**Background**

Research groups in hospitals isolate vesicles from blood plasma on gravity columns. A technician stands over twelve dripping columns for hours, and the fractions differ from one person to the next. A university instrument workshop wants to supply these groups with an automated vesicle isolation workstation: a benchtop robot that doses the columns and collects what drips from them. It expects to build 40 a year.

**Goals**

- Process twelve columns in one batch, each 17 mm in diameter and 143 mm long with a 22 mm flange. Discard the first eluate, then keep three fractions per sample in 2 mL tubes.
- Hold at least 14 sample vials (12 x 32 mm), four 15 mL reagent tubes and a tray of 96 pipette tips of 1 mL.
- Read each vial's barcode, and notice when the tip touches liquid.
- Dose 0.5 mL within 2 %, in steps of 1 µL or less.
- Seat a tip with 40 N; the pipetting tool must bear 50 N and carry 0.5 kg.
- Carry 1.5 kg when moving the columns.
- Finish any horizontal move within 2 s.

**Constraints**

- Space on the bench: 700 mm wide, 750 mm deep and 1,000 mm high, with the tools raised.
- Two people carry it: at most 50 kg.
- 230 V mains; 50 W on average in use.
- Tube racks have the standard microplate footprint, 127.8 x 85.5 mm.
- Opening the access door stops all motion within 0.5 s. Nothing may drop when the power fails.
- Rooms of 15 to 30 °C; splashes of saline buffer.
- Materials and bought parts cost at most €5,000 per machine, without a large outlay before the first one.

## Design

Axes: x across the front from the middle, y back from the front edge of the base, z up from the bench.

## What the batch asks of the machine

1. **Move the columns, not the drips.** Twelve columns in a 4 x 3 grid of 29.5 x 28.3 mm leave 6.3 mm between their flanges. The tube racks use the same grid, so one lift moves all twelve from the waste vessel to the next fraction. Switching each outlet would need twelve valves to wash. Four rack places in a 2 x 2 field give one fraction more than asked.

2. **Load cases.** The pipetting tool takes 50 N upward, and the gripper carries 1.5 kg. For 250 mm/s with ramps of 1 m/s², the longest move takes 368/250 + 0.25 = 1.7 s. I estimate 8 kg for the loaded bridge, so its ramps need 8 N plus friction.

## Two tools over one deck

3. **Two masts.** On one mast, hooks and tip would go down together, and the hooks would strike the columns during dosing. Each tool therefore has its own carriage and lift.

4. **One bridge for both.** A second bridge, 126 mm deep, would cut the 314 mm of y travel to 188 mm, while the waste vessel and the front rack places lie 222 mm apart. It would also add rails and a drive to the cost. Both carriages share one 12 mm rail on a 20 x 40 beam, so one must park while the other uses its full 368 mm.

5. **The masts themselves move.** A fixed column reaching down to guide a tool at tube height would sweep through the columns, whose tops stand at z = 233. A 20 x 20 aluminium profile instead rises through the open top. The probe's travels 205 mm, the gripper's 250 mm. Fully raised, a carried rack clears the tip stripper by about 5 mm.

## Driving the axes

6. **Lift by rack and pinion.** A screw of 2 mm lead would turn at 2,400 rpm for 80 mm/s. An 18-tooth pinion of module 1 needs 85 rpm, where a stepper keeps its torque. The motor's 0.55 N m gives 0.55/0.009 = 61 N, or about 55 N after the mesh. The loaded gripper mast weighs about 2.3 kg, or 23 N. A pinion runs back when the power fails, so each lift's motor has a spring brake: 0.7/0.009 = 78 N.

7. **Pull the bridge at both ends.** A belt at one end only would yaw the bridge on carriages 45 mm long. One size 23 stepper turns an 8 mm cross shaft with a belt at each end. One motor costs less than two, and the ends can't lose step with each other. The short belt from the motor carries everything and sets the limit: 26 N, against 8 N for the ramps.

8. **Across the bridge.** Each carriage has a size 17 stepper and its own belt, one above the beam's middle and one below. 0.42 N m on a 6.37 mm pulley radius gives 66 N; half of that still exceeds the belt's 26 N.

9. **Cables roll in sheet troughs.** Bent sheet costs less than cable chains. The thickest cable is 8 mm and rolls on 40 mm, five diameters. Its loop rises somewhat above the left wall.

## Getting 0.5 mL to the right place

10. **A syringe on the rear wall.** A pump on the mast would load the lift. The glass syringe has a 7.3 mm bore and 60 mm stroke, or 2.5 mL. One turn of the 2 mm screw moves 84 µL, so one of 200 steps moves 0.42 µL. A valve joins it to the buffer or the probe.

11. **The probe is also the sensor.** With conductive tips, the steel probe works as a capacitive electrode. An acetal holder insulates it from the mast. A welded ring takes the seating push. The nose ends at 2.6 mm and enters a 5.3 mm tip mouth, so it finds a tip standing 1.35 mm aside.

12. **Seating load.** The 50 N act 52 mm ahead of the joint between Z plate and rail carriage. That gives 2.6 N m; over screws 20 mm apart, each M3 takes 65 N.

13. **Barcodes by mirror.** The reader hangs beside the probe and looks down. A 45° mirror turns its view to the vials, so no vial is lifted.

## A door that stays out of the way

14. **It swings up.** A sliding pane 534 mm high would rise to about 1,170 mm, above the 1,000 mm limit. The swinging door reaches about 800 mm, but needs some 500 mm of free space ahead of the base as it swings. Its open pane stays 8 mm ahead of the liquid sensor's box on the probe's mast, wherever the bridge stands.

15. **Balance.** Two 165 N gas springs act on a 35.5 mm lever when it is open: 2 x 165 x 0.0355 = 11.7 N m, against about 11 N m of weight. Shut, they stand at dead centre. One failed spring leaves 5.9 N m, and the open door would fall on the technician's arms: an index plunger in the left cheek therefore springs into a hole in the side panel. Its 6 mm pin stands 80 mm from the pivot and bears the whole weight, 11/0.08 = 138 N. To shut the door, the technician pulls the plunger's knob.

16. **Room for heat.** Over 15 K the acrylic grows about 0.6 mm across its 604 mm screw spacing. Holes of 5.5 mm for M4 screws allow it.

17. **Stopping.** The door switch has two contacts. One drops the motor relay, the other puts the drivers to sleep. The brakes shut first, while the motors hold for an estimated 0.07 to 0.3 s.

18. **Closed sides and front.** Openings in the sides, or the 68 mm gap under the pane, would let a hand reach a lift undetected. The side panels are therefore whole, and the tip beaker leaves by the door. Behind the gap stands a front guard of bent sheet, 6 mm from the pane and 6 mm higher than its lower edge.

## Making forty a year

- **Sawn profile** for frame, beam and masts: slots take the fixings, so few holes are drilled.
- **Routed phenolic laminate** for base, walls and door cheeks: flat, stiff and wipeable.
- **Laser-cut aluminium and stainless sheet** for plates, trays, front guard and cable troughs: outlines need no tool, and bends are plain.
- **Milled acetal** for tube racks, nests and waste vessel: it withstands saline. Pockets have round corners for the cutter.
- **Sintered PA12** for 16 designs, among them covers, clamps, boxes and the column rack. Moulds at perhaps €3,000 each would cost €48,000 before the first machine.
- **Turned pieces** for door studs, handle caps and the probe's cone.
- **Bought:** six steppers, profile rails, belts, bearings, gas springs, index plunger, syringe, valve, drain pump, reader, door switch and a 24 V, 108 W supply. Open-loop steppers with home sensors save the price of servos.

## Building and servicing it

1. Fit feet, posts and deck bars to the base; slide the nuts into the slots before the ends close.
2. Add side rails with their y rails, then cross rails and side panels.
3. Install the trays and vessels while the top is free.
4. Lower the bridge in; add carriages, masts, x belts and tools.
5. Build the rear wall with shaft, pump and electronics on the bench; fit it, then the y belts and the left cable trough.
6. Run cables and tubes; test the earth.
7. Fit the header with its stop button, the light bars, the door switch and the front guard; hang the door, and check that its catch holds it open and that button and door each stop the drives.
8. Home the masts, then carriages, then bridge; check doses by weighing.

In service, with the masts raised, the tip beaker lifts out of its cup, moves aside from under the stripper and leaves by the door. The front guard comes off with three screws to free the trays' clamps, and the rear cover with five.

## Against the brief

- **Twelve columns, three fractions:** places met, for four fractions; moving the columns is to be tested.
- **Vials, reagent tubes, tips:** met; 16, five and 96, against 14, four and 96.
- **Barcodes and liquid detection:** to be tested.
- **Dose:** step met, 0.42 µL against 1 µL; 2 % to be tested.
- **40 N seating, 50 N load:** to be tested. The motor works near its holding torque; at the usual half it gives only about 27 N. Tips must be seated slowly; if steps are still lost, this lift needs a stronger motor.
- **0.5 kg:** met; about 11 N with the mast, against about 27 N at half torque.
- **1.5 kg:** to be tested; 23 N before friction leave little to spare of 27 N at half torque, and the rack's middle hangs 81 mm to the side of the mast. The friction has to be worked out; over 4 N calls for more torque here too.
- **2 s moves:** met by calculation, 1.7 s.
- **Space:** met with the door shut, about 650 x 672 x 881 mm without the top's guard still to come; the buffer and waste bottles stand outside and still need a place; missed in depth with the door open, about 1,100 mm. A sliding pane would miss the height instead, so I ask the workshop: may the open door stand out 500 mm over the technician's place, or must it change before release?
- **Mass:** met so far; 43.8 kg without that guard.
- **Mains power:** about 35 W on average, estimated; to be tested. With all drivers on it takes about 74 W, so they must sleep while the columns drip.
- **Microplate footprint:** met; the racks are drawn at 127.8 x 85.5 mm.
- **Door stop within 0.5 s:** not shown. Bridge and carriages have no brakes, and their ramp takes 0.25 s, while the motors may hold for only 0.07 s. The hold must outlast the ramp, or the coasting be worked out; then it is to be tested.
- **Nothing drops:** brake force suffices, 78 N against 23 N; the handover is to be tested.
- **15 to 30 °C, saline:** pane play met, 1.5 mm against 0.6 mm; splashes to be tested. The lifts' toothed racks, the profile rails and the cross shaft can rust, so they need lasting grease or stainless steel.
- **Cost:** not costed; a priced parts list has to be set against the €5,000 before release. One bridge, one y motor, open-loop steppers, sheet troughs and the absence of moulds serve it.

Keeping hands off the lifts is missed at the top: a hand through it isn't detected, and a lift could crush it. A guard must close the top before release, fixed or switched like the door, within the 119 mm of height and 6.2 kg that are left; how it clears the open door has to be worked out. The model still lacks this guard.

Still open: lost steps show only at homing, and until then a tip or a carried rack can go to the wrong place. The axes must home before each tip is taken and each rack is lifted, or the motors need encoders.

A trade-off I accept: the used-tip beaker holds about 20 tips, so it is emptied after every batch.

design.py (build123d, millimetres) builds the pieces and their assembly, and ends with product, the parts list, where each made piece names the folder of its shop programs. Its other words: bodies: what moves as one, the first standing still; joins: how the copies of a body hold; joints: a tree, each at 0 in the pose drawn; stops: copies that meet at the end of a range; loops: pins that close a linkage; couples: gears, screws, belts and cables; cables: drawn only; order: each copy with the way it comes from, and how far; show: about six seconds of the product at work; yearly: how many are made in a year; spec: the ratings, loads, sizes and flows of such a product; drives: what moves each axis; tools: tool points with their payload. Part 1 of 6:

FILE: design.py
"""Benchtop gantry robot for vesicle isolation: a bridge on two rails carries a pipetting mast and a gripper mast over the deck."""
import math
from collections import namedtuple
from functools import cache

from build123d import *


RIGHT, LEFT, BACK, FRONT, UP, DOWN = (1, 0, 0), (-1, 0, 0), (0, 1, 0), (0, -1, 0), (0, 0, 1), (0, 0, -1)
SIDES = (-1, 1)  # left, right
CUT = Mode.SUBTRACT

# Threads and screw heads. A pair (a, b) below is a span, from a to b; a corner (u, v, r) is rounded by r.
PITCH = {3: 0.5, 4: 0.7, 5: 0.8, 6: 1}
TAP_DRILL = {3: 2.5, 4: 3.3, 5: 4.2, 6: 5}
CLEAR = {3: 3.4, 4: 4.5, 5: 5.5, 6: 6.6}
SUNK_HEAD = 2.24  # head diameter of ISO 10642, over the thread
POINT = math.tan(math.radians(31))  # height of a 118 degree drill point, over its radius
TAPPING_PILOT, TAPPING_CLEAR, TAPPING_DEPTH = 1.7, 2.7, 5.5  # for 2.2 mm screws in nylon
INSERT_LENGTH, PANEL_INSERT_HOLE = {3: 4, 4: 6}, 5.6
TIGHT, BEARING_TIGHT = 0.02, 0.01  # a seat under its pin, and under its bearing

# Frame profile, series 20 with a 6 mm slot
CELL, CELL_ROUND, CORE = 20, 1.5, 4.2
HALF = CELL / 2
LIP, SLOT_DEPTH = 1.6, 6
SLOT = [(3.1, 0), (3.1, LIP), (5.5, LIP), (5.5, 3.5), (3, SLOT_DEPTH)]  # half width, depth
HOLLOW = [(3, 6), (6, 3)]  # a quarter of the room between two cells
END_THREAD, RAIL_SCREW_SEAT = 20, (9, SLOT_DEPTH)
NUT_STRIP = (8, 3)  # tapped bar in a slot

# Base and frame
BASE_W, BASE_D, BASE_T, FOOT_H = 620, 550, 18, 20
FLOOR = FOOT_H + BASE_T
FOOT_X, FOOT_Y, FOOT_SEAT = 230, (70, 480), 5.6
POST_X, FRONT_POST_Y, REAR_POST_Y = 270, 32, 520
FRONT_TOP, REAR_TOP = 640, 650
INNER_X, OUTER_X = POST_X - HALF, POST_X + HALF
FRONT_FACE, REAR_FACE = FRONT_POST_Y - CELL, REAR_POST_Y + HALF
BAY = (FRONT_POST_Y + CELL, REAR_POST_Y - HALF)
RAIL_Z, MID_RAIL_Z = 568, 346
TOP_RAILS = [(FRONT_POST_Y - HALF, FRONT_TOP - HALF), (REAR_POST_Y, REAR_TOP - HALF)]
CROSS_RAILS = TOP_RAILS + [(REAR_POST_Y, FLOOR + HALF)]
GUSSET_W, GUSSET_WALL, GUSSET_HOLE = 17, 3, 12

# Panels
PANEL_T = 6
SKIN_X, SKIN_Y = OUTER_X + PANEL_T, REAR_FACE + PANEL_T
SIDE_FRONT = 1
SIDE_SCREWS = [(FRONT_POST_Y + HALF, z) for z in (100, 400)] + [(REAR_POST_Y, z) for z in (72, 208, 345, 588)]
SIDE_SINK = 2
REAR_SCREW_Z = (100, 345, 610)
HEADER_W, HEADER_H, HEADER_PITCH, HEADER_LOW_SCREW, HEADER_SINK = 559, 72, 135, 579, 2
BUTTON_AT = (-243, 604)
LIGHT_W, LIGHT_T, LIGHT_Z, LIGHT_SCREW_Z = 14, 8, (40, 546), 560
DOOR_PAD_Z = (110, 190)
FRONT_GUARD_L, FRONT_GUARD_Y, FRONT_GUARD_H = 518, (5, 25), 74  # stands behind the gap under the pane
FRONT_GUARD_SCREWS = [(x, 17) for x in (-200, 0, 200)]

# Door
CHEEK_X, CHEEK_T = 293, 18
CHEEK = [(0, 102, 4), (0, 640), (177, 642, 4), (177, 475, 4), (38, 475, 132), (38, 41, 18), (-69, 41, 30), (-69, 102, 30)]
CHEEK_WINDOW = [(39, 602, 20), (139, 603, 19), (139, 514, 19), (97, 499, 60), (39, 469, 18)]
PANE_T, PANE_Z, GASKET_T = 4, (106, 640), 1
PANE_NOTCH_W, PANE_NOTCH_Z, PANE_NOTCH_R = 550, 570, 4  # leaves the header and its button free
PANE_SCREW_Z = [623 - 100 * k for k in range(6)]
HANDLE_AT, HANDLE_D, HANDLE_WALL, HANDLE_PLUG = (-39, 71), 25, 2, 16
HANDLE_CAP_D, HANDLE_CAP_T = 29, 4
# The pivot lies so far forward that the open pane stays 8 mm ahead of the level box, wherever the bridge stands.
PIVOT, CRANK, ANCHOR = (104, 626), (140, 626), (321, 626)  # in line when shut; open, the gas spring has 5 of its stroke left
ARM_T = 3
ARM = [(90, 612, 10), (144, 612, 4), (144, 480, 4), (170, 468, 4), (198, 468, 2), (198, 474, 2), (232, 474, 4), (232, 580, 10), (156, 638, 10), (90, 638, 10)]
ARM_SCREWS = [(158, z) for z in (500, 545, 590)]
ARM_X = CHEEK_X - ARM_T
STUD_FLANGE, PIVOT_D, PIVOT_GROOVE, PIVOT_RELIEF = 22, 10, 8, (22, 5)
SPRING_X, SPRING_EYE, SPRING_PIN, SPRING_GROOVE, CRANK_SPIGOT = 297, 6, 6, 4, 8
SPRING_TUBE_L, SPRING_ROD_L = 110, 105
Rebate = namedtuple("Rebate", "y z radius depth")
SPRING_REBATE = Rebate((130, 190), (616, 654), 6, 11)  # in the cheek, for the crank and the spring's rod
# The rear edge of each cheek's window lands on a rubber ring when the door is open.
STOP_STUD, STOP_SINK, STOP_RING, STOP_RING_X = (13, 16), 7, (10, 18, 6), 8.5  # diameters and lengths
DOOR_STOP = (FRONT_POST_Y - HALF, PIVOT[1] - (CHEEK_WINDOW[1][0] - STOP_RING[1] / 2 - PIVOT[0]))
STOP_REBATE = Rebate((11, 50), (548, 611), 6, 11)  # the ring's way from behind the cheek into its window
HINGE_COVER_Y, HINGE_COVER_Z, HINGE_COVER_MOUTH, HINGE_COVER_LIP = (192, 377), (546, 645), 236, (9, 33)
HINGE_COVER_SCREWS = [(350, 552), (350, 636), (270, 552)]
DOOR_SWITCH, SWITCH_PITCH, SWITCH_FACE, SWITCH_SINK = (26, 36, 13), 22, 19, 4  # its face lies 19 from its screws
DOOR_SWITCH_AT, DOOR_MAGNET_AT = (59, 173), (19, 173)  # on the left, near the closing edge, 2 mm apart when shut
MAGNET_REBATE = Rebate((10, 50), (152, 194), 6, 8)
DOOR_OPEN = 90
CATCH, CATCH_THREAD, CATCH_PIN, CATCH_SINK = (158, 567), (12, 20), 6, (22, 4)  # an index plunger in the left cheek, between the arm's screws
CATCH_HOLE = (PIVOT[0] + CATCH[1] - PIVOT[1], PIVOT[1] + PIVOT[0] - CATCH[0])  # where its pin stands when the door is open
WALL = 2  # of printed covers

# Profile rails
Rail = namedtuple("Rail", "width height waist pitch sink top gap block_w block_l steel_l along across deep")
RAIL_12 = Rail(12, 8, 10, 25, 4.5, 13, 3, 27, 45.4, 32.4, 20, 20, 3.5)
RAIL_9 = Rail(9, 6.5, 7.4, 20, 3.5, 10, 2, 20, 28.9, 18.9, 10, 15, 3)
BUFFER_D, BUFFER_H, BUFFER_SEAT = 10, 9.5, 3.2
PLATE_T = 4

# Belts of 2 mm pitch on pulleys of 20 teeth
BELT_PITCH, BELT_W, BELT_BACK, BELT_LAND, BELT_TOOTH = 2, 6, 0.38, 0.25, 0.7
PULLEY_TEETH, PULLEY_L, PULLEY_D, PULLEY_HUB, PULLEY_FACE = 20, 16, 16, 7, 7
PULLEY_R = PULLEY_TEETH * BELT_PITCH / (2 * math.pi)
PULLEY_MIDDLE = PULLEY_HUB + 1 + PULLEY_FACE / 2
IDLER_D, IDLER_L, SHIM_T = 18, 9, 0.5
CLAMP_W, CLAMP_SCREW = 22, 4.5

# Stepper motors
Motor = namedtuple("Motor", "side length pitch pilot pilot_h shaft shaft_l flat front rear corner")
X_MOTOR = Motor(42.3, 40, 31, 22, 2, 5, 24, 4.5, 8, 9, 4.5)
Z_MOTOR = X_MOTOR._replace(length=48)
PUMP_MOTOR = X_MOTOR._replace(length=34, shaft=8, shaft_l=100, flat=8)
Y_MOTOR = Motor(56.4, 41, 47.14, 38.1, 1.6, 6.35, 21, 5.85, 5, 14, 4)
Z_BRAKE = (36, 26)  # on the back of a Z motor
SENSOR = (20, 10, 8)

# Y drive
Y_RAIL_L, Y_RAIL_MIDDLE, Y_RANGE = 360, 317, (-298, 16)
Y_STOPS = [Y_RAIL_MIDDLE + s * (Y_RAIL_L + BUFFER_D) / 2 for s in SIDES]
Y_BELT_X, Y_BELT_Z, IDLER_Y = 255, 596, 60
IDLER_BLOCK, IDLER_FOOT_T, IDLER_SCREW_Y = (54, 66, 92), 8, (72, 84)
SHAFT_D, SHAFT_L, SHAFT_CHAMFER = 8, 518, 0.5
SHAFT_FLAT, SHAFT_FLAT_L = 3.5, 8  # from the axis, and along it
BEARING_BLOCK, BEARING_SCREW, SHAFT_SEAT = (12, 22, 36), 13, 16 - BEARING_TIGHT
DRIVE_BELT_X, DRIVE_CENTRES, Y_MOTOR_Y = -238.5, 155, 500
Y_MOTOR_Z = Y_BELT_Z - math.sqrt(DRIVE_CENTRES**2 - (REAR_POST_Y - Y_MOTOR_Y) ** 2)
Y_MOTOR_X, Y_MOUNT_T, Y_MOUNT_H, Y_MOUNT_SCREW = -223, 8, 60, 15
BEARING_FACE_X = (DRIVE_BELT_X + PULLEY_MIDDLE + SHIM_T, Y_BELT_X - PULLEY_MIDDLE - SHIM_T)
Y_SENSOR_Y, Y_SENSOR_RISE = 445, 4

# Troughs in which the cable loops roll
TROUGH_SHEET, TIE_SLOT = 1.5, (5, 2)
TRUNK_D, GRIPPER_TRUNK_D, ROLL = 8, 6.5, 5  # continuous-flex cable of 12 or 14 cores and of 8 cores, 0.25 mm2 each; its least rolling radius, in diameters
Y_TROUGH_Y, Y_TROUGH_WALL, Y_TROUGH_H, Y_TROUGH_SCREW_Y, LOOP_Y = (94, 506), 9, 26, (101, 500), 285
Y_TROUGH_GAP, Y_TROUGH_SILL = (106, 160), 9  # with the bridge at the front, the belt's ends go into their clamp through it
Y_LOOP_X, Y_LOOP_LANE = -271, 8.5  # the two thick cables roll side by side, with the gripper's cable and the tube inside their loop
Y_LOOP_Z = RAIL_Z + HALF + TROUGH_SHEET + TRUNK_D / 2  # the loop's upper run stands over the left wall
X_TROUGH_L, X_TROUGH_W, X_TROUGH_Z, X_TROUGH_WALLS, X_TROUGH_SCREW_X = 380, 44, -36, (-2, -18), (-150, 0, 150)
X_LOOP_X, X_LOOP_Y, TUBE_LOOP_Y = (-32, 27), (84.5, 69), 76.5  # the two loops' fixed ends and lanes, and the tube's lane

# Bridge: y from the line of the masts, z from the rails
MAST_Y = 382
END_X = INNER_X - RAIL_12.top - PLATE_T
BEAM_Y, Y_BLOCK_Y, X_RAIL_L = 47, 76, 480
LEFT_END, RIGHT_END = ((-24, 102), (-60, 123)), ((26, 102), (-48, 44))
END_SPARE_HOLES, END_TIE_HOLES = [(-9, 114), (28, 114)], [(-19, 110 - 9 * k) for k in range(3)]
ANCHOR_SCREWS, END_CABLE_HOLE = [(5, 114), (21, 114)], (75, 45)
ANCHOR_Y, ANCHOR_Z, ANCHOR_WALL = (36, 48), Y_LOOP_Z + 2 * ROLL * TRUNK_D - RAIL_Z, 3  # the saddle for the loop's upper run
END_BAY = (95, 36)  # in the left plate's rear edge, where the fixed cables pass
X_PULLEY_X, X_BELT_Y, X_BELT_Z = 221, 52, 33
X_MOUNT_X, X_MOUNT_H, X_MOUNT_SCREW_X = (195, 242.5), 110, (206, 234)
X_SENSOR_AT, X_BUMPER_AT = (31, 32), [(6, 32), (29, 10)]
BOX_T, BOX_Y, BOX_Z = 16, (41, 107), (56, 124)
BOX_SCREWS = [(46, 111), (102, 62)]
VENT_Y, VENT_TOP, VENT_PITCH, VENT_W, VENTS = (58.5, 96.5), 116, 4.6, 2, 13
BOX_BOARD_AT = (77.5, 86)

# Carriages: x and y from the mast's axis, z from the rail
MAST_X = (-60, 218)
X_RANGE = ((-152, 216), (-368, 0))
Z_PLATE_Y = HALF + RAIL_9.top
Z_PLATE_BACK = Z_PLATE_Y + PLATE_T
Z_PLATE = [(-29, 161, 5), (29, 161, 5), (29, 95), (26.5, 95, 1), (26.5, 86, 1), (29, 86), (29, -53, 2), (44, -53, 3), (44, -114, 3), (-17, -114, 3), (-17, -28, 2), (-29, -28, 3)]
Z_PLATE_HOLES = [(x, 152) for x in (-19, 0, 19)]
Z_BLOCKS = (-43, 42)
CLAMP_X = 18
GUIDE_X, GUIDE_Y, GUIDE_Z, GUIDE_SINK = (10.5, 29), (-8, Z_PLATE_Y), (-28, 102), 2
GUIDE_SCREW_X, GUIDE_SCREW_Z = 19, (17.5, 56.5)
GUIDE_GROOVE, GUIDE_BUMPER_AT = (9, 5), (12, 0)
MODULE, PINION_TEETH, GEAR_FACE, BACKLASH = 1, 18, 6, 0.1
PINION_R, RACK_PITCH_X = MODULE * PINION_TEETH / 2, 13.5
PINION_AT = (RACK_PITCH_X + PINION_R, -78)
PINION_HUB, PINION_STUB, PINION_SEAT = (14, 13), (5, 4), 13 - BEARING_TIGHT  # diameters and lengths
GUARD_X, GUARD_Y, GUARD_Z, GUARD_SINK = (10.5, 43), (-9, Z_PLATE_Y), (-114, -56), 2.5
GUARD_SCREWS = [(19, -108), (37, -108), (39, -78)]
Z_SENSOR_AT = (-12, -78)
COVER_X, COVER_Y, COVER_Z, CHUTE = (-15, 31), (Z_PLATE_BACK, 98), (85, 130), (72, 60)
COVER_SCREWS = {4: (12.5, 124), 3: (23.5, 124)}
COVER_BOARD_AT, TUBE_GUIDE = (8, 66), (57, 149)
# Each cover's eye holds the moving end of a cable loop at a slant, so that the loop ends short of the X motors
PROBE_EYE, PROBE_EYE_WAY, PROBE_EYE_FRONT = (13, X_LOOP_Y[0], 65), (-1, 0, 1), 73.5
GRIPPER_EYE, GRIPPER_EYE_WAY, EYE_L, EYE_H = (COVER_X[0], X_LOOP_Y[1], 66), (1, 0, 1), 10, 13

# Masts: z from the mast's foot. Pairs are the probe's and the gripper's; the gripper's reaches further down, so that it lifts its hooks over the stripper's fork.
MAST_L, MAST_FOOT, MAST_DROP, Z_TRAVEL = (379, 424), 451, (0, 117), (205, 250)
CAP_T, CAP_LIP, SPARE_SCREW_UNDER = 6, 7, 3
Z_RAIL_FOOT, RACK_FOOT, RACK_SHORT, RACK_SCREW_IN = 59, 4, 110, 10
Z_STOP = Z_RAIL_FOOT - BUFFER_D / 2
Z_RAIL_L, Z_RAIL_MIDDLE = [length - Z_RAIL_FOOT for length in MAST_L], [(length + Z_RAIL_FOOT) / 2 for length in MAST_L]
RACK_Z = [(RACK_FOOT, length - RACK_SHORT) for length in MAST_L]
RACK_SCREW_Z = [(low + RACK_SCREW_IN, (low + high) / 2, high - RACK_SCREW_IN) for low, high in RACK_Z]

# Probe
PROBE_Y, PROBE_D, PROBE_WALL, PROBE_Z = -28, 5, 0.9, (-43, 79)
PROBE_BORE = PROBE_D + 0.1
PROBE_NOSE, THRUST_RING = (11, 42), (7, 6)
HOLDER = [(-HALF, 0), (-HALF, 61), (-18, 61), (-18, PROBE_NOSE[1], 3), (-35, PROBE_NOSE[1], 2), (-35, PROBE_NOSE[0], 2), (-18, PROBE_NOSE[0], 3), (-18, 0)]
HOLDER_SCREW_Z, HOLDER_SINK, PROBE_CLAMP_Z = (4.5, 53), 4, 27
SLEEVE_SEAT, SLEEVE_TIGHT, SLEEVE_Z = 9.5, 0.06, (20, 36)  # the steel sleeve in the holder that takes the clamp screw
PROBE_FLAT, PROBE_FLAT_L = 2.2, 4  # from the axis, and along it: the screw's tip stands in it, and bars the probe from being drawn down
TAG_T, TAG_EYE = 0.3, 10.5
TUBE_OUT, TUBE_BORE, UNION_L, UNION_SOCKET = 3.2, 1.6, 30, 10  # the liquid tube, and its union on the probe
TIP_TOP, TIP_L, TIP_D = -49, 96, 8.5
COLLAR_D, COLLAR_L, NOSE_D, NOSE_L = 6.4, 13, 5.1, 11
RING_Z, RING_GROOVE = (-2.5, -6), (3.7, 1.4)
NOSE_END_D, NOSE_LEAD = 2.6, 3.5  # finds a tip that stands 1.35 aside
LEVEL_X, LEVEL_Y, LEVEL_Z, LEVEL_SIDE = (-19, 47), (-28, -10.5), (258, 330), 3.5
CHIMNEY_X, CHIMNEY_TOP, NIPPLE_AT = (3, 26), (354, 361), (-6, -20)
LEVEL_SCREW_Y, LEVEL_SCREW_Z = -19, (269, 303)
LEVEL_BASE_T, LEVEL_MOUNT_Z, LEVEL_BOARD_AT, LEVEL_INLET_X = 3, (282, 320), (14, 294), (-15.5, -11.5)

# Barcode reader
SHEET_T = 2
READER_WEB_X, READER_WEB_Z, READER_RIB_Y, READER_FLANGE_Y, READER_TOP = -30, (-241, -208), 8, -5, -101
READER_BRACKET = [(-27, READER_WEB_Z[0]), (-16, READER_WEB_Z[0]), (-16, -171), (34, -119), (34, READER_TOP), (-27, READER_TOP)]
READER_FLANGE = [(-33, READER_WEB_Z[1]), (-40, READER_WEB_Z[1]), (-62, -278), (-62, -306), (-33, -306)]
READER_BRACKET_SCREWS = [(-10, -108), (5, -108)]
READER, READER_AT, READER_SCREWS = (42, 25, 33), (-44, -294), [(-11, 0), (5, 0)]

# Gripper: hook outlines from the hook's back and the lowest tip
HOOK_T, HOOK_Y, HOOK_BACK, HOOK_L = 5, (-76, 20, 124), -14, 142.5
HOOK_NOTCH = [(0, 0, 2), (-19, 0, 2), (-19, 11, 1), (-9, 11, 2), (-9, 32.5, 2), (-18, 32.5, 1)]
HOOK_LIP = [(-30, 59, 1), (-24, 59, 1), (-24, 53, 2.5), (-18, 53, 2.5)]
HOOK_TOP = [(-18, HOOK_L), (0, HOOK_L)]
HOOK_SCREW_X, GRIPPER_BAR_T, GRIPPER_PIN_Y, GRIPPER_PIN_HOLE = (-13.5, -4.5), 8, (-9, 9), 6 - TIGHT
GRIPPER_ARM_X = (-23, -8)  # between the hooks the bar steps aside of the columns' flanges and of the reader's bracket
HOOK_PADS = [(HOOK_Y[0] - 5, HOOK_Y[0] + 5), (HOOK_Y[1] - 5, HOOK_Y[1] + 3), (HOOK_Y[2] - 16, HOOK_Y[2] - HOOK_T / 2)]
HOOK_OVER = 2  # the rear hook lies on the bar's end face, and stands over it
HOOKS = [[(0, 47, 2), (-30, 47, 3)] + HOOK_LIP + HOOK_TOP, HOOK_NOTCH + [(-18, 43.5, 1), (-30, 43.5, 3)] + HOOK_LIP + HOOK_TOP, HOOK_NOTCH + [(x, z + GRIPPER_BAR_T + HOOK_OVER, 1) for x, z in HOOK_TOP]]

# Deck: z from the top of the trays
BAR_W, BAR_H, BAR_X, BAR_Y, BAR_SCREW_X = 8, 14, (-260, 250), (53, 378), (-240, -5, 230)
DECK = FLOOR + BAR_H + SHEET_T
TRAY_Y, EAR_Y = (49, 384), 37
STUD_D, STUD_H, STUD_Y, STUD_SET_Z, STUD_THREAD = 10, 12, 43.5, 3.5, 5
SAMPLE_STUDS, MAIN_STUDS, REAGENT_STUDS = (-222, -202), (-170, 103), (128, 148)
REAR_STUD_AT = (154, 368.5)
SAMPLE_SCREW_X, MAIN_SCREW_X = -210, (-170, 103)
SAMPLE_X, SAMPLE_WALL_Y, SAMPLE_WALL_H, SAMPLE_FLANGE = (-245, -194), (59, 357), 117, 46
MIRROR_T, MIRROR_SPAN, MIRROR_OFF, MIRROR_TILT = 1.5, (8, 62), 20, 45
MIRROR_SCREWS = [(s, y) for s in (16, 38) for y in (66, 350)]
SHELF_X, SHELF_Y, SHELF_H, SHELF_POST_D = (-231, -196), (63, 377), 123, 10
SHELF_POSTS = [(x, y) for x in (-223, -204) for y in (76, 364)]
VIAL_BLOCK_H, VIAL_BLOCK_SCREWS = 33, [(-213.5, 68), (-213.5, 372)]
VIAL_D, VIAL_H, VIAL_SEAT = 12, 32, 18
VIAL_WINDOW = (6, 16)
VIALS = [(-210, 82 + 17.5 * k) for k in range(16)]
MAIN_X = (-190, 117)
NEST, NEST_POCKET = (151, 106, 14), 4
NESTS = [(x, y) for y in (105, 212) for x in (-110, 42)]
NEST_SCREWS = [(x, y) for x in (-70.5, 70.5) for y in (-47, 47)]
GUIDE_PIN_X, GUIDE_PIN_Y, GUIDE_PIN_L, GUIDE_PIN_SEAT = 70.5, 8, 50, 10
GUIDE_PINS = {4: (-GUIDE_PIN_X, GUIDE_PIN_Y), 5: (GUIDE_PIN_X, GUIDE_PIN_Y)}  # by diameter: unequal and off the middle, so the column rack goes on one way round only
GUIDE_PIN_HOLES = {d: d - 2 * TIGHT for d in GUIDE_PINS}  # in acetal
PLATE_FORMAT, PLATE_PLAY = (127.8, 85.5), 0.4  # ANSI/SLAS 1 microplate footprint
RACK_BASE_H, RACK_TOP_H, RACK_CHAMFER, RACK_SCREWS = 19, 18, 1, [(-29.5, -14), (29.5, 14)]
WELLS = [(29.5 * (i - 1.5), 28.3 * (k - 1)) for i in range(4) for k in range(3)]
TUBE_D, TUBE_L, TUBE_RIM = 13, 34, 17
TIP_BOX, TIP_BOX_AT, TIP_BOX_SCREW = (126, 85, 132), (-127, 331), 40
TIP_SPIGOT, TIP_SPIGOT_PLAY, TIP_MOUTH_H = (120, 79, 2), 0.2, 6
TIP_PITCH, TIP_GRID, TIP_TRAY_T, TIP_TRAY_H, TIP_HEAD = 9, (12, 8), 4, 17, 10
TIP_TAB, TIP_STEP = (14, 11), 8
WASTE, WASTE_AT, WASTE_POCKET = (156, 90, 31), (32, 327), (116, 74, 22)
WASTE_SCREWS, SUMP, DRAIN_Z = [(-70, -30), (70, 30)], (12, 5), 7
WASTE_PORTS = [(0, DRAIN_Z), (38, 24)]  # to the drain pump, and from the wash well
COLUMN_RACK, COLUMN_FLOOR = (128, 84, 80), 14
# The lugs stand where the idle rear hook passes right of the tip box, and still lets go left of the reagent block.
LIFT_X, LIFT_Z, LIFT_REACH, LIFT_LEAD, HEEL_Z = (43.5, 48.5), (65, 75), 9, 2.4, (13, 22)
EAR_R, EAR_T = 6, 5
COLUMN_D, COLUMN_L, COLUMN_FLANGE = 17, 131, 22
REAGENT_X, REAGENT_WALL_Y, REAGENT_WALL_H, REAGENT_LIP_H = (120, 154), (68, 351), 136, 20
REAGENT_BLOCK_Y, REAGENT_BLOCK_T, REAGENT_RISE = (98, 351), 14, (158, 312, 7)
REAGENT_SCREW_Y, REAGENT_HOLES, KNOB_Y = (110, 329), [175 + 30 * k for k in range(5)], 124
REAGENT_BORE, REAGENT_SEAT, REAGENT_SOCKET, REAGENT_SEAT_SCREW = 17.5, (26, 150, 52), (10, 6), 45  # for 15 mL tubes
TROUGH, TROUGH_Y, TROUGH_T = (30, 80, 98), 106, 1.5
FRONT_BLOCK_Y, FRONT_BLOCK_H, FRONT_BLOCK_SCREW = (EAR_Y, 65.5), 9, 61
WASH_X, WASH_Y, WASH_H, WASH_AT, WASH_SCREW = (110, 136), (335, 357), 22, (118.5, 346), (130.5, 341)  # clear of the beaker and of the rear hook
CUP_X, CUP_D, CUP_H, CUP_FLOOR, BEAKER_D, BEAKER_WALL, BEAKER_L = 148, 52, 38, 8, 48, 2, 120
BEAKER_FLOOR_Z, BEAKER_FLOOR_T = 2.5, 4  # above the head of the cup's screw
STRIPPER_Y, STRIPPER_W = 417, 10
STRIPPER_L, FORK_T, FORK_REACH, FORK_SLOT = 240, 3, 52, 7.4  # a tip under the fork ends level with the beaker's rim, 17 above the used ones

# Syringe pump: x from the syringe, y from the plate's face, z from the motor's flange
PUMP_X, PUMP_Z, STROKE, LEAD = -40, 308, 60, 2
PUMP_PLATE_X, PUMP_PLATE_Z, PUMP_BACK = (-42, 42), (-42, 244), 10  # a frame sets the plate back, so that the syringe stands behind the gripper's reach
PUMP_WINDOW = [(22, 12, 4), (22, 182, 4), (35, 182, 4), (35, 208, 4), (22, 208, 4), (22, 236, 4)]  # one half; wider at the valve's ports
PUMP_SCREWS = [(x, z) for x in (-34, 34) for z in (-34, 236)]
SCREW_Y, SYRINGE_Y, PUMP_SHELF_T, PUMP_SHELF_SCREW = 26, -12, 8, 9
PUMP_RAIL_X, PUMP_RAIL_L, PUMP_RAIL_MIDDLE = 24, 95, 56.5
NUT_BLOCK_Z, NUT_BLOCK_W, NUT_WING_T, FINGER_W, NUT_CIRCLE = (76, 94), 24, 5.5, 10, 16
BARREL_Z, VALVE_W, VALVE_H, VALVE_SCREW, PUMP_SENSOR_X = (110, 182), 22, 24, 7, -16

# Electrics on the rear skin
REAR_COVER_X, REAR_COVER_Z, REAR_COVER_D, REAR_COVER_T, REAR_FLANGE = (-125, 235), (258, 562), 60, 1.5, 16
REAR_COVER_SCREWS = [(x, z) for x in (-105, 70) for z in (248, 572)] + [(215, 572)]
REAR_VENTS, REAR_VENT, REAR_VENT_PITCH, REAR_VENT_COUNT = [(82, 293), (15, 527)], (30, 2), 6, 20  # the upper row ends 70 short of the mains terminals
SUPPLY_AT, SUPPLY_SINK, SUPPLY_HOLES = (92, 490), 1, [(x, y) for x in (-52.5, 52.5) for y in (-38.5, 38.5)]
BOARD_T, BOARD_ROUND, CONTROLLER, CONTROLLER_AT, CONTROLLER_OFF, MODULE_AT = 1.6, 2, (190, 110), (137, 360), 8, (-68.5, 25)
CONTROLLER_HOLES = [(x, y) for x in (-90, 0, 90) for y in (-50, 50)]
CONTROLLER_SOCKETS = {"door": (-78, 46), "y home": (-65, 46), "button": (-50, 46), "bridge": (-23, 46), "carriage 1": (24, 46), "carriage 2": (62, 46),
                      "left light": (88, 37), "y motor": (88, 23), "valve": (88, 9), "pump home": (88, -4), "pump motor": (88, -19), "drain": (88, -33),
                      "right light": (-88, 3), "supply": (-86, -22)}
JUNCTION, JUNCTION_HOLES = (36, 54), [(-13.5, -22.5), (13.5, 22.5)]
BRIDGE_SOCKETS = {"trunk": (4, 0), "x1 home": (-11, -13), "x1 motor": (-11, -2.5), "x2 motor": (-11, 9), "x2 home": (-11, 19.5)}
CARRIAGE_SOCKETS = {"trunk": (0, 5), "motor": (-11, -6), "home": (-11, 8), "brake": (-11, 19), "reader": (11, 7), "level": (11, -8)}
LEVEL_BOARD, LEVEL_BOARD_HOLES = (42, 56), [(-16.5, -23.5), (16.5, 23.5)]
LEVEL_SOCKETS = {"line": (-14, 20), "probe": (-3, -21)}
INLET_AT, INLET_CUT, INLET_SCREW, EARTH_AT, USB_Z = (200, 480), (27.5, 47.5), 20, (200, 535), CONTROLLER_AT[1] + MODULE_AT[1]
DRAIN_PUMP_AT, DRAIN_PUMP_SCREW, DRAIN_PUMP_FLANGE = (20, 150), 24, 2
FRAME_EARTH_Z, CONTACT_WASHER_T, LUG_T, LUG_L, TRUNK_BUSH, LARGE_BUSH, SMALL_BUSH = 530, 1, 0.8, 18, 30, 20, 8
TRUNK_HOLE, SIGNAL_HOLE, MOTOR_HOLE, DRAIN_HOLE, BUFFER_HOLE = CABLE_HOLES = [(-102, 541, TRUNK_BUSH), (215, 547, LARGE_BUSH), (-102, 490, SMALL_BUSH), (29, 70, 8), (-6, 70, 5.5)]


# ---- Features ----

def seat(point, way, along=None):
    """A place whose z points along way."""
    return Location(Plane(origin=point, x_dir=along, z_dir=way))


def middle(span):
    return (span[0] + span[1]) / 2


def size(span):
    return span[1] - span[0]


def about(width, centre=0):
    return centre - width / 2, centre + width / 2


def square(u, v):
    """Four points of a hole pattern."""
    return [(a, b) for a in about(u) for b in about(v)]


def facing(y):
    """The upright plane at y; sketches on it are in x and z, and grow toward the front."""
    return Plane.XZ.offset(-y)


def block(x, y, z, mode=Mode.ADD):
    with Locations((middle(x), middle(y), middle(z))):
        Box(abs(size(x)), abs(size(y)), abs(size(z)), mode=mode)


def panel(u, v, radius=0, mode=Mode.ADD):
    with Locations((middle(u), middle(v))):
        if radius:
            RectangleRounded(size(u), size(v), radius, mode=mode)
        else:
            Rectangle(size(u), size(v), mode=mode)


def contour(corners, mode=Mode.ADD):
    with BuildSketch() as shape:
        Polygon(*[corner[:2] for corner in corners], align=None)
        for u, v, *radius in corners:
            if radius:
                fillet(shape.vertices().sort_by_distance((u, v, 0))[0], radius[0])
    add(shape.sketch, mode=mode)


def bent(line, t):
    """The section of a sheet whose middle follows the line; the inside radius is one thickness."""
    points = [Vector(*point) for point in line]
    ways = [(b - a).normalized() for a, b in zip(points, points[1:])]
    faces = {1: [], -1: []}
    for point, before, after in zip(points, ways[:1] + ways, ways + ways[-1:]):
        turn = before.cross(after).Z
        for side, corners in faces.items():
            corner = point + (before + after).cross(Vector(UP)) * (side * t / 2 / (1 + before.dot(after)))
            corners.append((corner.X, corner.Y, 2 * t if turn * side > 0 else t) if abs(turn) > 1e-6 else (corner.X, corner.Y))
    contour(faces[1] + faces[-1][::-1])


def turned(profile):
    """Revolves corners (radius, z) about z."""
    with BuildSketch(Plane.XZ) as section:
        contour(profile)
    revolve(section.sketch, axis=Axis.Z)


def bosses(points, way, d, height):
    with Locations(*[seat(point, way) for point in points]):
        Cylinder(d / 2, height, align=(Align.CENTER, Align.CENTER, Align.MIN))


def bored(points, way, d, depth):
    """Flat-bottomed or through holes in the face that looks along way."""
    with Locations(*[seat(point, way) for point in points]):
        Cylinder(d / 2, depth, align=(Align.CENTER, Align.CENTER, Align.MAX), mode=CUT)


def drilled(points, way, d, depth):
    """Blind holes that end in the drill's point."""
    bored(points, way, d, depth)
    with Locations(*[seat(point, way) * Pos(0, 0, -depth) for point in points]):
        Cone(0, d / 2, POINT * d / 2, align=(Align.CENTER, Align.CENTER, Align.MAX), mode=CUT)


def tapped(points, way, thread, depth):
    """Blind threads, drilled two pitches deeper."""
    bored(points, way, thread, depth)
    drilled(points, way, TAP_DRILL[thread], depth + 2 * PITCH[thread])


def counterbored(points, way, thread, depth, d, sink):
    bored(points, way, CLEAR[thread], depth)
    bored(points, way, d, sink)


def countersunk(points, way, thread, depth, sink=0):
    """For ISO 10642 heads, which lie sink below the face."""
    bored(points, way, CLEAR[thread], depth)
    rim = SUNK_HEAD * thread / 2 + sink
    with Locations(*[seat(point, way) for point in points]):
        Cone(CLEAR[thread] / 2, rim, rim - CLEAR[thread] / 2, align=(Align.CENTER, Align.CENTER, Align.MAX), mode=CUT)


def insert_holes(points, way, thread):
    bored(points, way, thread + 1, INSERT_LENGTH[thread] + 1.5)


def on_x(x, points):
    return [(x, y, z) for y, z in points]


def on_y(y, points):
    return [(x, y, z) for x, z in points]


def on_z(z, points):
    return [(x, y, z) for x, y in points]


def shifted(points, by):
    return [(u + by[0], v + by[1]) for u, v in points]


def frame_section(cells=1):
    """The slotted profile, 20 wide and one or two cells high."""
    centres = [(0, CELL * (k - (cells - 1) / 2)) for k in range(cells)]
    with BuildSketch() as slot:
        Polygon(*[(-depth, w) for w, depth in SLOT], *[(-depth, -w) for w, depth in SLOT[::-1]], align=None)
    with BuildSketch() as section:
        RectangleRounded(CELL, CELL * cells, CELL_ROUND)
        mouths = [Location((s * HALF, v), 90 - 90 * s) for _, v in centres for s in SIDES]
        with Locations(*mouths, *[Location((0, s * HALF * cells), 90 * s) for s in SIDES]):
            add(slot.sketch, mode=CUT)
        with Locations(*centres):
            Circle(CORE / 2, mode=CUT)
        if cells == 2:
            quarter = HOLLOW + [(u, -v) for u, v in HOLLOW[::-1]]
            Polygon(*quarter, *[(-u, -v) for u, v in quarter], align=None, mode=CUT)
    add(section.sketch)


def rail_holes(rail, length, every=1):
    """Places of a profile rail's screws, from its middle."""
    count = int((length - 10) // rail.pitch) + 1
    return [rail.pitch * (k - (count - 1) / 2) for k in range(0, count, every)]


Y_RAIL_SCREWS = [Y_RAIL_MIDDLE + y for y in rail_holes(RAIL_12, Y_RAIL_L, 2)]
X_RAIL_SCREWS = rail_holes(RAIL_12, X_RAIL_L, 2)
Z_RAIL_SCREWS = [[centre + z for z in rail_holes(RAIL_9, length, 3)[:-1] + rail_holes(RAIL_9, length)[-1:]] for centre, length in zip(Z_RAIL_MIDDLE, Z_RAIL_L)]
PUMP_RAIL_SCREWS = [PUMP_RAIL_MIDDLE + z for z in rail_holes(RAIL_9, PUMP_RAIL_L, 2)]
HEADER_RAIL_SCREWS = [(HEADER_PITCH * k, FRONT_TOP - HALF) for k in (-1, 0, 1)]
HEADER_POST_SCREWS = [(s * POST_X, z) for s in SIDES for z in (HEADER_LOW_SCREW, FRONT_TOP - HALF)]
REAR_POST_SCREWS = [(s * POST_X, z) for s in SIDES for z in REAR_SCREW_Z]
REAR_RAIL_SCREWS = [(0, z) for _, z in CROSS_RAILS[1:]]
POST_FEET = [(s * POST_X, y) for s in SIDES for y in (*about(CELL, FRONT_POST_Y), REAR_POST_Y)] + [(CUP_X, STRIPPER_Y)]
FEET = [(s * FOOT_X, y) for s in SIDES for y in FOOT_Y]
BAR_SCREWS = [(x, y) for x in BAR_SCREW_X for y in BAR_Y]
BEARING_BLOCK_SCREWS = [(x - s * BEARING_BLOCK[0] / 2, Y_BELT_Z + k * BEARING_SCREW) for s, x in zip(SIDES, BEARING_FACE_X) for k in SIDES]
Y_MOUNT_SCREWS = [(Y_MOTOR_X - Y_MOUNT_T / 2, Y_MOTOR_Z + k * Y_MOUNT_SCREW) for k in SIDES]
Y_BLOCK_SCREWS = shifted(square(RAIL_12.along, RAIL_12.across), (Y_BLOCK_Y, 0))
Y_CLAMP_SCREWS = [(BEAM_Y + k * CLAMP_SCREW, Y_BELT_Z - RAIL_Z) for k in SIDES]
X_CLAMP_SCREW_Z = 2  # beyond the belt's middle, away from the rail
X_CLAMP_SCREWS = [[(-s * CLAMP_X + k * CLAMP_SCREW, s * (X_BELT_Z + X_CLAMP_SCREW_Z)) for k in SIDES] for s in SIDES]
Z_BLOCK_SCREWS = [point for z in Z_BLOCKS for point in shifted(square(RAIL_9.across, RAIL_9.along), (0, z))]
Z_MOTOR_SCREWS = shifted(square(Z_MOTOR.pitch, Z_MOTOR.pitch), PINION_AT)
GUIDE_SCREWS = [(s * GUIDE_SCREW_X, z) for s in SIDES for z in GUIDE_SCREW_Z]
HOOK_SCREWS = [(HOOK_BACK + x, y) for y in HOOK_Y[:2] for x in HOOK_SCREW_X]
REAR_HOOK_SCREWS = [(HOOK_BACK + x, -GRIPPER_BAR_T / 2) for x in HOOK_SCREW_X]
PUMP_BLOCK_SCREWS = shifted(square(RAIL_9.across, RAIL_9.along), (PUMP_RAIL_X, middle(NUT_BLOCK_Z)))
DRAIN_PUMP_SCREWS = [(DRAIN_PUMP_AT[0] + s * DRAIN_PUMP_SCREW, DRAIN_PUMP_AT[1]) for s in SIDES]
SWITCH_SCREWS = [(0, s * SWITCH_PITCH / 2) for s in SIDES]
SHAFT_FLATS = [s * (Y_BELT_X - PULLEY_MIDDLE + PULLEY_HUB / 2) for s in SIDES] + [DRIVE_BELT_X + PULLEY_MIDDLE - PULLEY_HUB / 2]
REAGENT_SEAT_SCREWS = [(0, s * REAGENT_SEAT_SCREW) for s in SIDES]
BOX_BOARD_X = BOX_T - WALL - 4
COVER_BOARD_Z = COVER_Z[1] - WALL - 13
LEVEL_BOARD_Y = -HALF - LEVEL_BASE_T - 3.5
BLOCK_SINK = {RAIL_12: 1, RAIL_9: 0.5}  # sunk heads bring an M3 x 6 to within 0.5 of the floor of a rail carriage's thread


# ---- Frame and panels ----

def make_base():
    with BuildPart() as base:
        block(about(BASE_W), (0, BASE_D), (0, BASE_T))
        countersunk(on_z(0, POST_FEET), DOWN, 5, BASE_T)
        countersunk(on_z(0, BAR_SCREWS), DOWN, 4, BASE_T)
        tapped(on_z(0, FEET), DOWN, 5, 12)
        tapped(on_z(BASE_T, FRONT_GUARD_SCREWS), UP, 4, 9)
    return base.part


def make_front_post():
    with BuildPart() as post:
        with BuildSketch():
            frame_section(2)
        extrude(amount=FRONT_TOP - FLOOR)
        bored([(0, y, 0) for y in about(CELL)], DOWN, 5, END_THREAD)
        counterbored([(0, -CELL, RAIL_Z - FLOOR)], FRONT, 5, 2 * CELL, *RAIL_SCREW_SEAT)
        bored([(HALF, -HALF, FRONT_TOP - HALF - FLOOR)], RIGHT, CLEAR[5], CELL)
    return post.part


def make_rear_post():
    with BuildPart() as post:
        with BuildSketch():
            frame_section()
        extrude(amount=REAR_TOP - FLOOR)
        bored([(0, 0, 0)], DOWN, 5, END_THREAD)
        counterbored([(0, HALF, RAIL_Z - FLOOR)], BACK, 5, CELL, *RAIL_SCREW_SEAT)
        bored([(HALF, 0, REAR_TOP - HALF - FLOOR)], RIGHT, CLEAR[5], CELL)
    return post.part


def make_tapped_profile(length):
    with BuildPart() as profile:
        with BuildSketch():
            frame_section()
        extrude(amount=length)
        bored([(0, 0, 0)], DOWN, 5, END_THREAD)
        bored([(0, 0, length)], UP, 5, END_THREAD)
    return profile.part


def make_cross_rail():
    return make_tapped_profile(2 * INNER_X)


def make_side_rail():
    return make_tapped_profile(size(BAY))


def make_side_panel():
    with BuildPart() as side:
        with BuildSketch(Plane.YZ):
            contour([(SIDE_FRONT, FLOOR), (SKIN_Y, FLOOR), (SKIN_Y, REAR_TOP), (SIDE_FRONT, FRONT_TOP, 6)])
        extrude(amount=PANEL_T)
        counterbored(on_x(PANEL_T, SIDE_SCREWS), RIGHT, 4, PANEL_T, 9, SIDE_SINK)
        counterbored(on_x(PANEL_T, TOP_RAILS), RIGHT, 5, PANEL_T, 11, SIDE_SINK)
        bored(on_x(PANEL_T, [DOOR_STOP]), RIGHT, CLEAR[4], PANEL_T)
        countersunk(on_x(0, HINGE_COVER_SCREWS), LEFT, 4, PANEL_T)  # flush inside, where the bridge's cables pass
        countersunk(on_x(0, [PIVOT, ANCHOR]), LEFT, 5, PANEL_T)
    return side.part


def make_left_side_panel():
    with BuildPart() as side:
        add(make_side_panel())
        mirror(about=Plane.YZ, mode=Mode.REPLACE)
        bored(on_x(-PANEL_T, shifted(SWITCH_SCREWS, DOOR_SWITCH_AT)), LEFT, 4, PANEL_T)
        bored(on_x(-PANEL_T, [DOOR_SWITCH_AT]), LEFT, CLEAR[4], PANEL_T)  # for the door switch's lead
        bored(on_x(-PANEL_T, [CATCH_HOLE]), LEFT, CATCH_PIN + 0.5, PANEL_T)  # the open door's catch springs into it
    return side.part


def pump_window(at=(0, 0)):  # the syringe and its valve stand in it
    corners = PUMP_WINDOW + [(-x, z, r) for x, z, r in PUMP_WINDOW[::-1]]
    contour([(x + at[0], z + at[1], r) for x, z, r in corners], CUT)


def make_rear_panel():
    with BuildPart() as rear:
        with BuildSketch(facing(PANEL_T)):
            panel(about(2 * OUTER_X), (FLOOR, REAR_TOP))
            pump_window((PUMP_X, PUMP_Z))
            with Locations(*Y_MOUNT_SCREWS):  # the motor slides to tension its belt
                SlotOverall(9, CLEAR[4], rotation=90, mode=CUT)
            for x, z, d in CABLE_HOLES:
                with Locations((x, z)):
                    Circle(d / 2, mode=CUT)
        extrude(amount=PANEL_T)
        bored(on_y(PANEL_T, REAR_POST_SCREWS + REAR_RAIL_SCREWS + BEARING_BLOCK_SCREWS + shifted(PUMP_SCREWS, (PUMP_X, PUMP_Z))), BACK, CLEAR[4], PANEL_T)
        countersunk(on_y(0, shifted(SUPPLY_HOLES, SUPPLY_AT)), FRONT, 3, PANEL_T, SUPPLY_SINK)
        bored(on_y(PANEL_T, REAR_COVER_SCREWS), BACK, PANEL_INSERT_HOLE, PANEL_T)
        bored(on_y(PANEL_T, shifted(CONTROLLER_HOLES, CONTROLLER_AT) + DRAIN_PUMP_SCREWS), BACK, 3, PANEL_T)
    return rear.part


def make_header():
    with BuildPart() as header:
        block(about(HEADER_W), (0, PANEL_T), (FRONT_TOP - HEADER_H, FRONT_TOP))
        counterbored(on_y(0, HEADER_RAIL_SCREWS + HEADER_POST_SCREWS), FRONT, 4, PANEL_T, 9, HEADER_SINK)
        bored(on_y(0, [BUTTON_AT]), FRONT, 22.2, PANEL_T)
    return header.part


def make_light_clip():
    with BuildPart() as clip:
        block(about(CELL), (-LIGHT_T, 0), (0, FRONT_TOP - HEADER_H - LIGHT_Z[1] - 0.5))
        counterbored([(0, -LIGHT_T, LIGHT_SCREW_Z - LIGHT_Z[1])], FRONT, 4, LIGHT_T, 8.5, 2)
        block(about(CELL), (-5, 0), (0, 8), CUT)  # way for the light's wire
    return clip.part


def make_front_guard():  # keeps hands out under the pane; it comes off for the trays' clamps
    t, (front, rear) = SHEET_T, FRONT_GUARD_Y
    with BuildPart() as guard:
        with BuildSketch(Plane.YZ):
            bent([(front + t / 2, FRONT_GUARD_H), (front + t / 2, t / 2), (rear, t / 2)], t)
        extrude(amount=FRONT_GUARD_L / 2, both=True)
        bored(on_z(t, FRONT_GUARD_SCREWS), UP, CLEAR[4], t)
    return guard.part


# ---- Door ----

def rebate(room, way):
    """Cut into a cheek's inner face."""
    with BuildSketch(Plane.YZ) as section:
        panel(room.y, room.z, room.radius)
    extrude(section.sketch, amount=room.depth, dir=way, mode=CUT)


def make_right_cheek():
    with BuildPart() as cheek:
        with BuildSketch(Plane.YZ):
            contour(CHEEK)
            contour(CHEEK_WINDOW, CUT)
        extrude(amount=CHEEK_T)
        bored(on_x(0, [HANDLE_AT]), LEFT, CLEAR[6], CHEEK_T)
        bored(on_x(0, [PIVOT]), LEFT, *PIVOT_RELIEF)
        rebate(SPRING_REBATE, RIGHT)
        rebate(STOP_REBATE, RIGHT)
        tapped(on_x(0, ARM_SCREWS), LEFT, 5, 12.5)
        tapped([(CHEEK_T / 2, 0, z) for z in PANE_SCREW_Z], FRONT, 4, 12)
    return cheek.part


def make_left_cheek():
    with BuildPart() as cheek:
        add(make_right_cheek())
        mirror(about=Plane.YZ, mode=Mode.REPLACE)
        rebate(MAGNET_REBATE, LEFT)
        tapped(on_x(-MAGNET_REBATE.depth, shifted(SWITCH_SCREWS, DOOR_MAGNET_AT)), RIGHT, 4, 6.5)
        bored(on_x(-CHEEK_T, [CATCH]), LEFT, CATCH_THREAD[0], CHEEK_T)
        bored(on_x(-CHEEK_T, [CATCH]), LEFT, *CATCH_SINK)
    return cheek.part


def make_pane():
    edge, notch, (low, high) = CHEEK_X + CHEEK_T, PANE_NOTCH_W / 2, PANE_Z
    half = [(edge, low), (edge, high), (notch, high, PANE_NOTCH_R), (notch, PANE_NOTCH_Z, PANE_NOTCH_R)]
    with BuildPart() as pane:
        with BuildSketch(facing(0)):
            contour(half + [(-x, *rest) for x, *rest in half[::-1]])
        extrude(amount=PANE_T)
        bored([(s * (CHEEK_X + CHEEK_T / 2), 0, z) for s in SIDES for z in PANE_SCREW_Z], BACK, 5.5, PANE_T)  # oversize: acrylic grows with heat
    return pane.part

def make_pane_gasket():
    with BuildPart() as gasket:
        block(about(CHEEK_T), (-GASKET_T, 0), PANE_Z)
        bored([(0, 0, z) for z in PANE_SCREW_Z], BACK, CLEAR[4], GASKET_T)
    return gasket.part


def make_door_pad():  # the pane shuts on it
    with BuildPart() as pad:
        block(about(PANEL_T), (-GASKET_T, SIDE_FRONT), DOOR_PAD_Z)
    return pad.part


def make_handle():
    with BuildPart() as handle:
        with BuildSketch():
            Circle(HANDLE_D / 2)
            Circle(HANDLE_D / 2 - HANDLE_WALL, mode=CUT)
        extrude(amount=CHEEK_X, both=True)
    return handle.part


def make_handle_plug():  # bonded into the tube
    r = HANDLE_D / 2 - HANDLE_WALL - 0.1
    with BuildPart() as plug:
        turned([(3, 0), (r, 0), (r, HANDLE_PLUG - 1), (r - 1, HANDLE_PLUG), (3, HANDLE_PLUG)])
    return plug.part


def make_handle_cap():
    r = HANDLE_CAP_D / 2
    with BuildPart() as cap:
        turned([(0, 0), (r, 0), (r, HANDLE_CAP_T - 1), (r - 1, HANDLE_CAP_T), (0, HANDLE_CAP_T)])
        countersunk([(0, 0, HANDLE_CAP_T)], UP, 6, HANDLE_CAP_T)
    return cap.part


def make_door_arm():
    with BuildPart() as arm:
        with BuildSketch(Plane.YZ):
            contour(ARM)
        extrude(amount=ARM_T)
        bored(on_x(0, ARM_SCREWS), LEFT, CLEAR[5], ARM_T)
        bored(on_x(0, [PIVOT]), LEFT, PIVOT_D, ARM_T)
        bored(on_x(0, [CRANK]), LEFT, CRANK_SPIGOT + 0.2, ARM_T)
        bored(on_x(0, [CATCH]), LEFT, CATCH_THREAD[0] + 1, ARM_T)  # for the door's catch; it stays free in the right arm
    return arm.part


def pin_end(d, groove, z, clip):
    """Corners of a pin's free end, with the groove for a DIN 6799 clip at z."""
    top = z + clip + 0.05
    return [(d / 2, z), (groove / 2, z), (groove / 2, top), (d / 2, top), (d / 2, top + 1), (d / 2 - 0.4, top + 1.4), (0, top + 1.4)]


PIVOT_CLIP_Z, SPRING_CLIP_X = CHEEK_X - SKIN_X + 0.2, SPRING_X + SPRING_EYE / 2 + 0.3


def make_pivot_stud():
    flange, d = ARM_X - SKIN_X, PIVOT_D - 0.08
    with BuildPart() as stud:
        turned([(0, 0), (STUD_FLANGE / 2, 0), (STUD_FLANGE / 2, flange), (d / 2, flange)] + pin_end(d, PIVOT_GROOVE, PIVOT_CLIP_Z, 1))
        bored([(0, 0, 0)], DOWN, 5, 2 * PIVOT_CLIP_Z)
    return stud.part


def make_crank_stud():  # welded into the arm
    shoulder = SPRING_X - SPRING_EYE / 2 - ARM_X
    with BuildPart() as stud:
        turned([(0, 0), (CRANK_SPIGOT / 2, 0), (CRANK_SPIGOT / 2, ARM_T), (6, ARM_T), (6, shoulder), (SPRING_PIN / 2, shoulder)] + pin_end(SPRING_PIN, SPRING_GROOVE, SPRING_CLIP_X - ARM_X, 0.7))
    return stud.part


def make_anchor_stud():
    shoulder = SPRING_X - SPRING_EYE / 2 - SKIN_X
    with BuildPart() as stud:
        turned([(0, 0), (STUD_FLANGE / 2, 0), (STUD_FLANGE / 2, 3), (6, 3), (6, shoulder), (SPRING_PIN / 2, shoulder)] + pin_end(SPRING_PIN, SPRING_GROOVE, SPRING_CLIP_X - SKIN_X, 0.7))
        tapped([(0, 0, 0)], DOWN, 5, 7.5)
    return stud.part


def make_stop_stud():  # its groove holds the rubber ring
    (d, length), (neck, _, width) = STOP_STUD, STOP_RING
    groove = [(d / 2, STOP_RING_X), (neck / 2, STOP_RING_X), (neck / 2, STOP_RING_X + width), (d / 2, STOP_RING_X + width)]
    with BuildPart() as stud:
        turned([(0, 0), (d / 2, 0), *groove, (d / 2, length - 0.5), (d / 2 - 0.5, length), (0, length)])
        counterbored([(0, 0, length)], UP, 4, length, 7.5, STOP_SINK)
    return stud.part


def make_right_hinge_cover():
    depth, (front, rear), (low, high) = CHEEK_X + CHEEK_T - SKIN_X, HINGE_COVER_Y, HINGE_COVER_Z
    with BuildPart() as cover:
        with BuildSketch(Plane.YZ):
            contour([(front, low), (rear, low, 8), (rear, high, 8), (front, high)])
        extrude(amount=depth)
        chamfer(cover.faces().sort_by(Axis.X)[-1].edges().filter_by(lambda edge: edge.center().Y > front + 1), 1.5)
        with BuildSketch(Plane.YZ):  # open toward the door, whose arm swings out at the front
            contour([(front, low), (HINGE_COVER_MOUTH, low), (HINGE_COVER_MOUTH, low + WALL), (rear - WALL, low + WALL, 6), (rear - WALL, high - WALL, 6), (front, high - WALL)])
        extrude(amount=depth - WALL, mode=CUT)
        block((depth - HINGE_COVER_LIP[0], depth - WALL), (front, front + WALL), (high - HINGE_COVER_LIP[1], high - WALL))  # lip ahead of the gas spring's tube
        bosses(on_x(0, HINGE_COVER_SCREWS), RIGHT, 10, depth - WALL)
        insert_holes(on_x(0, HINGE_COVER_SCREWS), LEFT, 4)
    return cover.part


def make_left_hinge_cover():
    with BuildPart() as cover:
        add(make_right_hinge_cover())
        mirror(about=Plane.YZ, mode=Mode.REPLACE)
    return cover.part


# ---- Y drive ----

def make_nut_strip(holes):
    """Lies along z, with its holes along y."""
    with BuildPart() as strip:
        block(about(NUT_STRIP[0]), (-NUT_STRIP[1], 0), (0, max(holes) - min(holes) + 10))
        bored([(0, 0, z - min(holes) + 5) for z in holes], BACK, 3, NUT_STRIP[1])
    return strip.part


def make_y_nut_strip():
    return make_nut_strip(Y_RAIL_SCREWS + Y_STOPS)


def make_idler_block():
    front, step, rear = (y - IDLER_Y for y in IDLER_BLOCK)
    axle = Y_BELT_Z - RAIL_Z - HALF
    with BuildPart() as mount:
        with BuildSketch(Plane.YZ):
            contour([(front, 0), (rear, 0), (rear, IDLER_FOOT_T), (step, IDLER_FOOT_T), (step, axle + 6), (front, axle + 6)])
        extrude(amount=HALF, both=True)
        bored([(HALF, 0, axle)], RIGHT, 5, CELL)
        bored([(0, y - IDLER_Y, IDLER_FOOT_T) for y in IDLER_SCREW_Y], UP, CLEAR[4], IDLER_FOOT_T)
    return mount.part


def make_sensor_riser():  # lifts the Y sensor to the belt clamp; its tongues lie in the side rail's slot
    length, width, _ = SENSOR
    with BuildPart() as riser:
        block(about(length), about(width), (-Y_SENSOR_RISE, 0))
        for s in SIDES:
            block((s * 4, s * length / 2), about(5.7), (-Y_SENSOR_RISE - LIP, -Y_SENSOR_RISE))
        bored([(0, 0, 0)], UP, CLEAR[3], Y_SENSOR_RISE)
    return riser.part


def make_bearing_block():
    t, depth, height = BEARING_BLOCK
    with BuildPart() as housing:
        block((HALF - depth, HALF), about(height), (-t, 0))
        bored([(0, 0, 0)], UP, SHAFT_SEAT, 5)  # N7 seat of a 688 bearing
        bored([(0, 0, 0)], UP, 14, t)
        tapped([(HALF, k * BEARING_SCREW, -t / 2) for k in SIDES], RIGHT, 4, 11)
    return housing.part


def make_cross_shaft():
    r, end = SHAFT_D / 2, SHAFT_L / 2
    with BuildPart() as shaft:
        turned([(0, -end), (r - SHAFT_CHAMFER, -end), (r, SHAFT_CHAMFER - end), (r, end - SHAFT_CHAMFER), (r - SHAFT_CHAMFER, end), (0, end)])
        for z in SHAFT_FLATS:  # one for each pulley's set screw
            block((SHAFT_FLAT, r), about(SHAFT_D), about(SHAFT_FLAT_L, z), CUT)
    return shaft.part


def make_y_motor_mount():
    edge = REAR_FACE - Y_MOTOR_Y
    with BuildPart() as mount:
        block((-edge, edge), about(Y_MOUNT_H), (0, Y_MOUNT_T))
        bored([(0, 0, Y_MOUNT_T)], UP, Y_MOTOR.pilot + 0.1, Y_MOUNT_T)  # NEMA 23 pilot
        bored(on_z(Y_MOUNT_T, square(Y_MOTOR.pitch, Y_MOTOR.pitch)), UP, 4, Y_MOUNT_T)
        tapped([(edge, k * Y_MOUNT_SCREW, Y_MOUNT_T / 2) for k in SIDES], RIGHT, 4, 11)
    return mount.part


def belt_grip(y):
    """The toothed slit that takes both ends of a belt's lower run; the run lies along x, its pulleys at z = 0."""
    back, land = -PULLEY_R - BELT_BACK - 0.05, -PULLEY_R + BELT_LAND + 0.05
    ribs = [(x + dx, land + dz) for x in range(2 - CLAMP_W // 2, CLAMP_W // 2 - 1, BELT_PITCH) for dx, dz in ((-0.65, BELT_TOOTH), (-0.3, 0), (0.3, 0), (0.65, BELT_TOOTH))]
    with BuildSketch(facing(y[1])) as slit:
        Polygon((CLAMP_W / 2, land + BELT_TOOTH), (CLAMP_W / 2, back), (-CLAMP_W / 2, back), (-CLAMP_W / 2, land + BELT_TOOTH), *ribs, align=None)
    extrude(slit.sketch, amount=size(y), dir=FRONT, mode=CUT)


def make_y_clamp():
    belt = Y_BELT_X - END_X - PLATE_T
    with BuildPart() as clamp:
        block(about(CLAMP_W), (0, belt + 4), (-14, 4))
        belt_grip((belt - 3.5, belt + 4))
        counterbored([(k * CLAMP_SCREW, belt + 4, 0) for k in SIDES], BACK, 3, belt + 4, 6, 3.5)
    return clamp.part
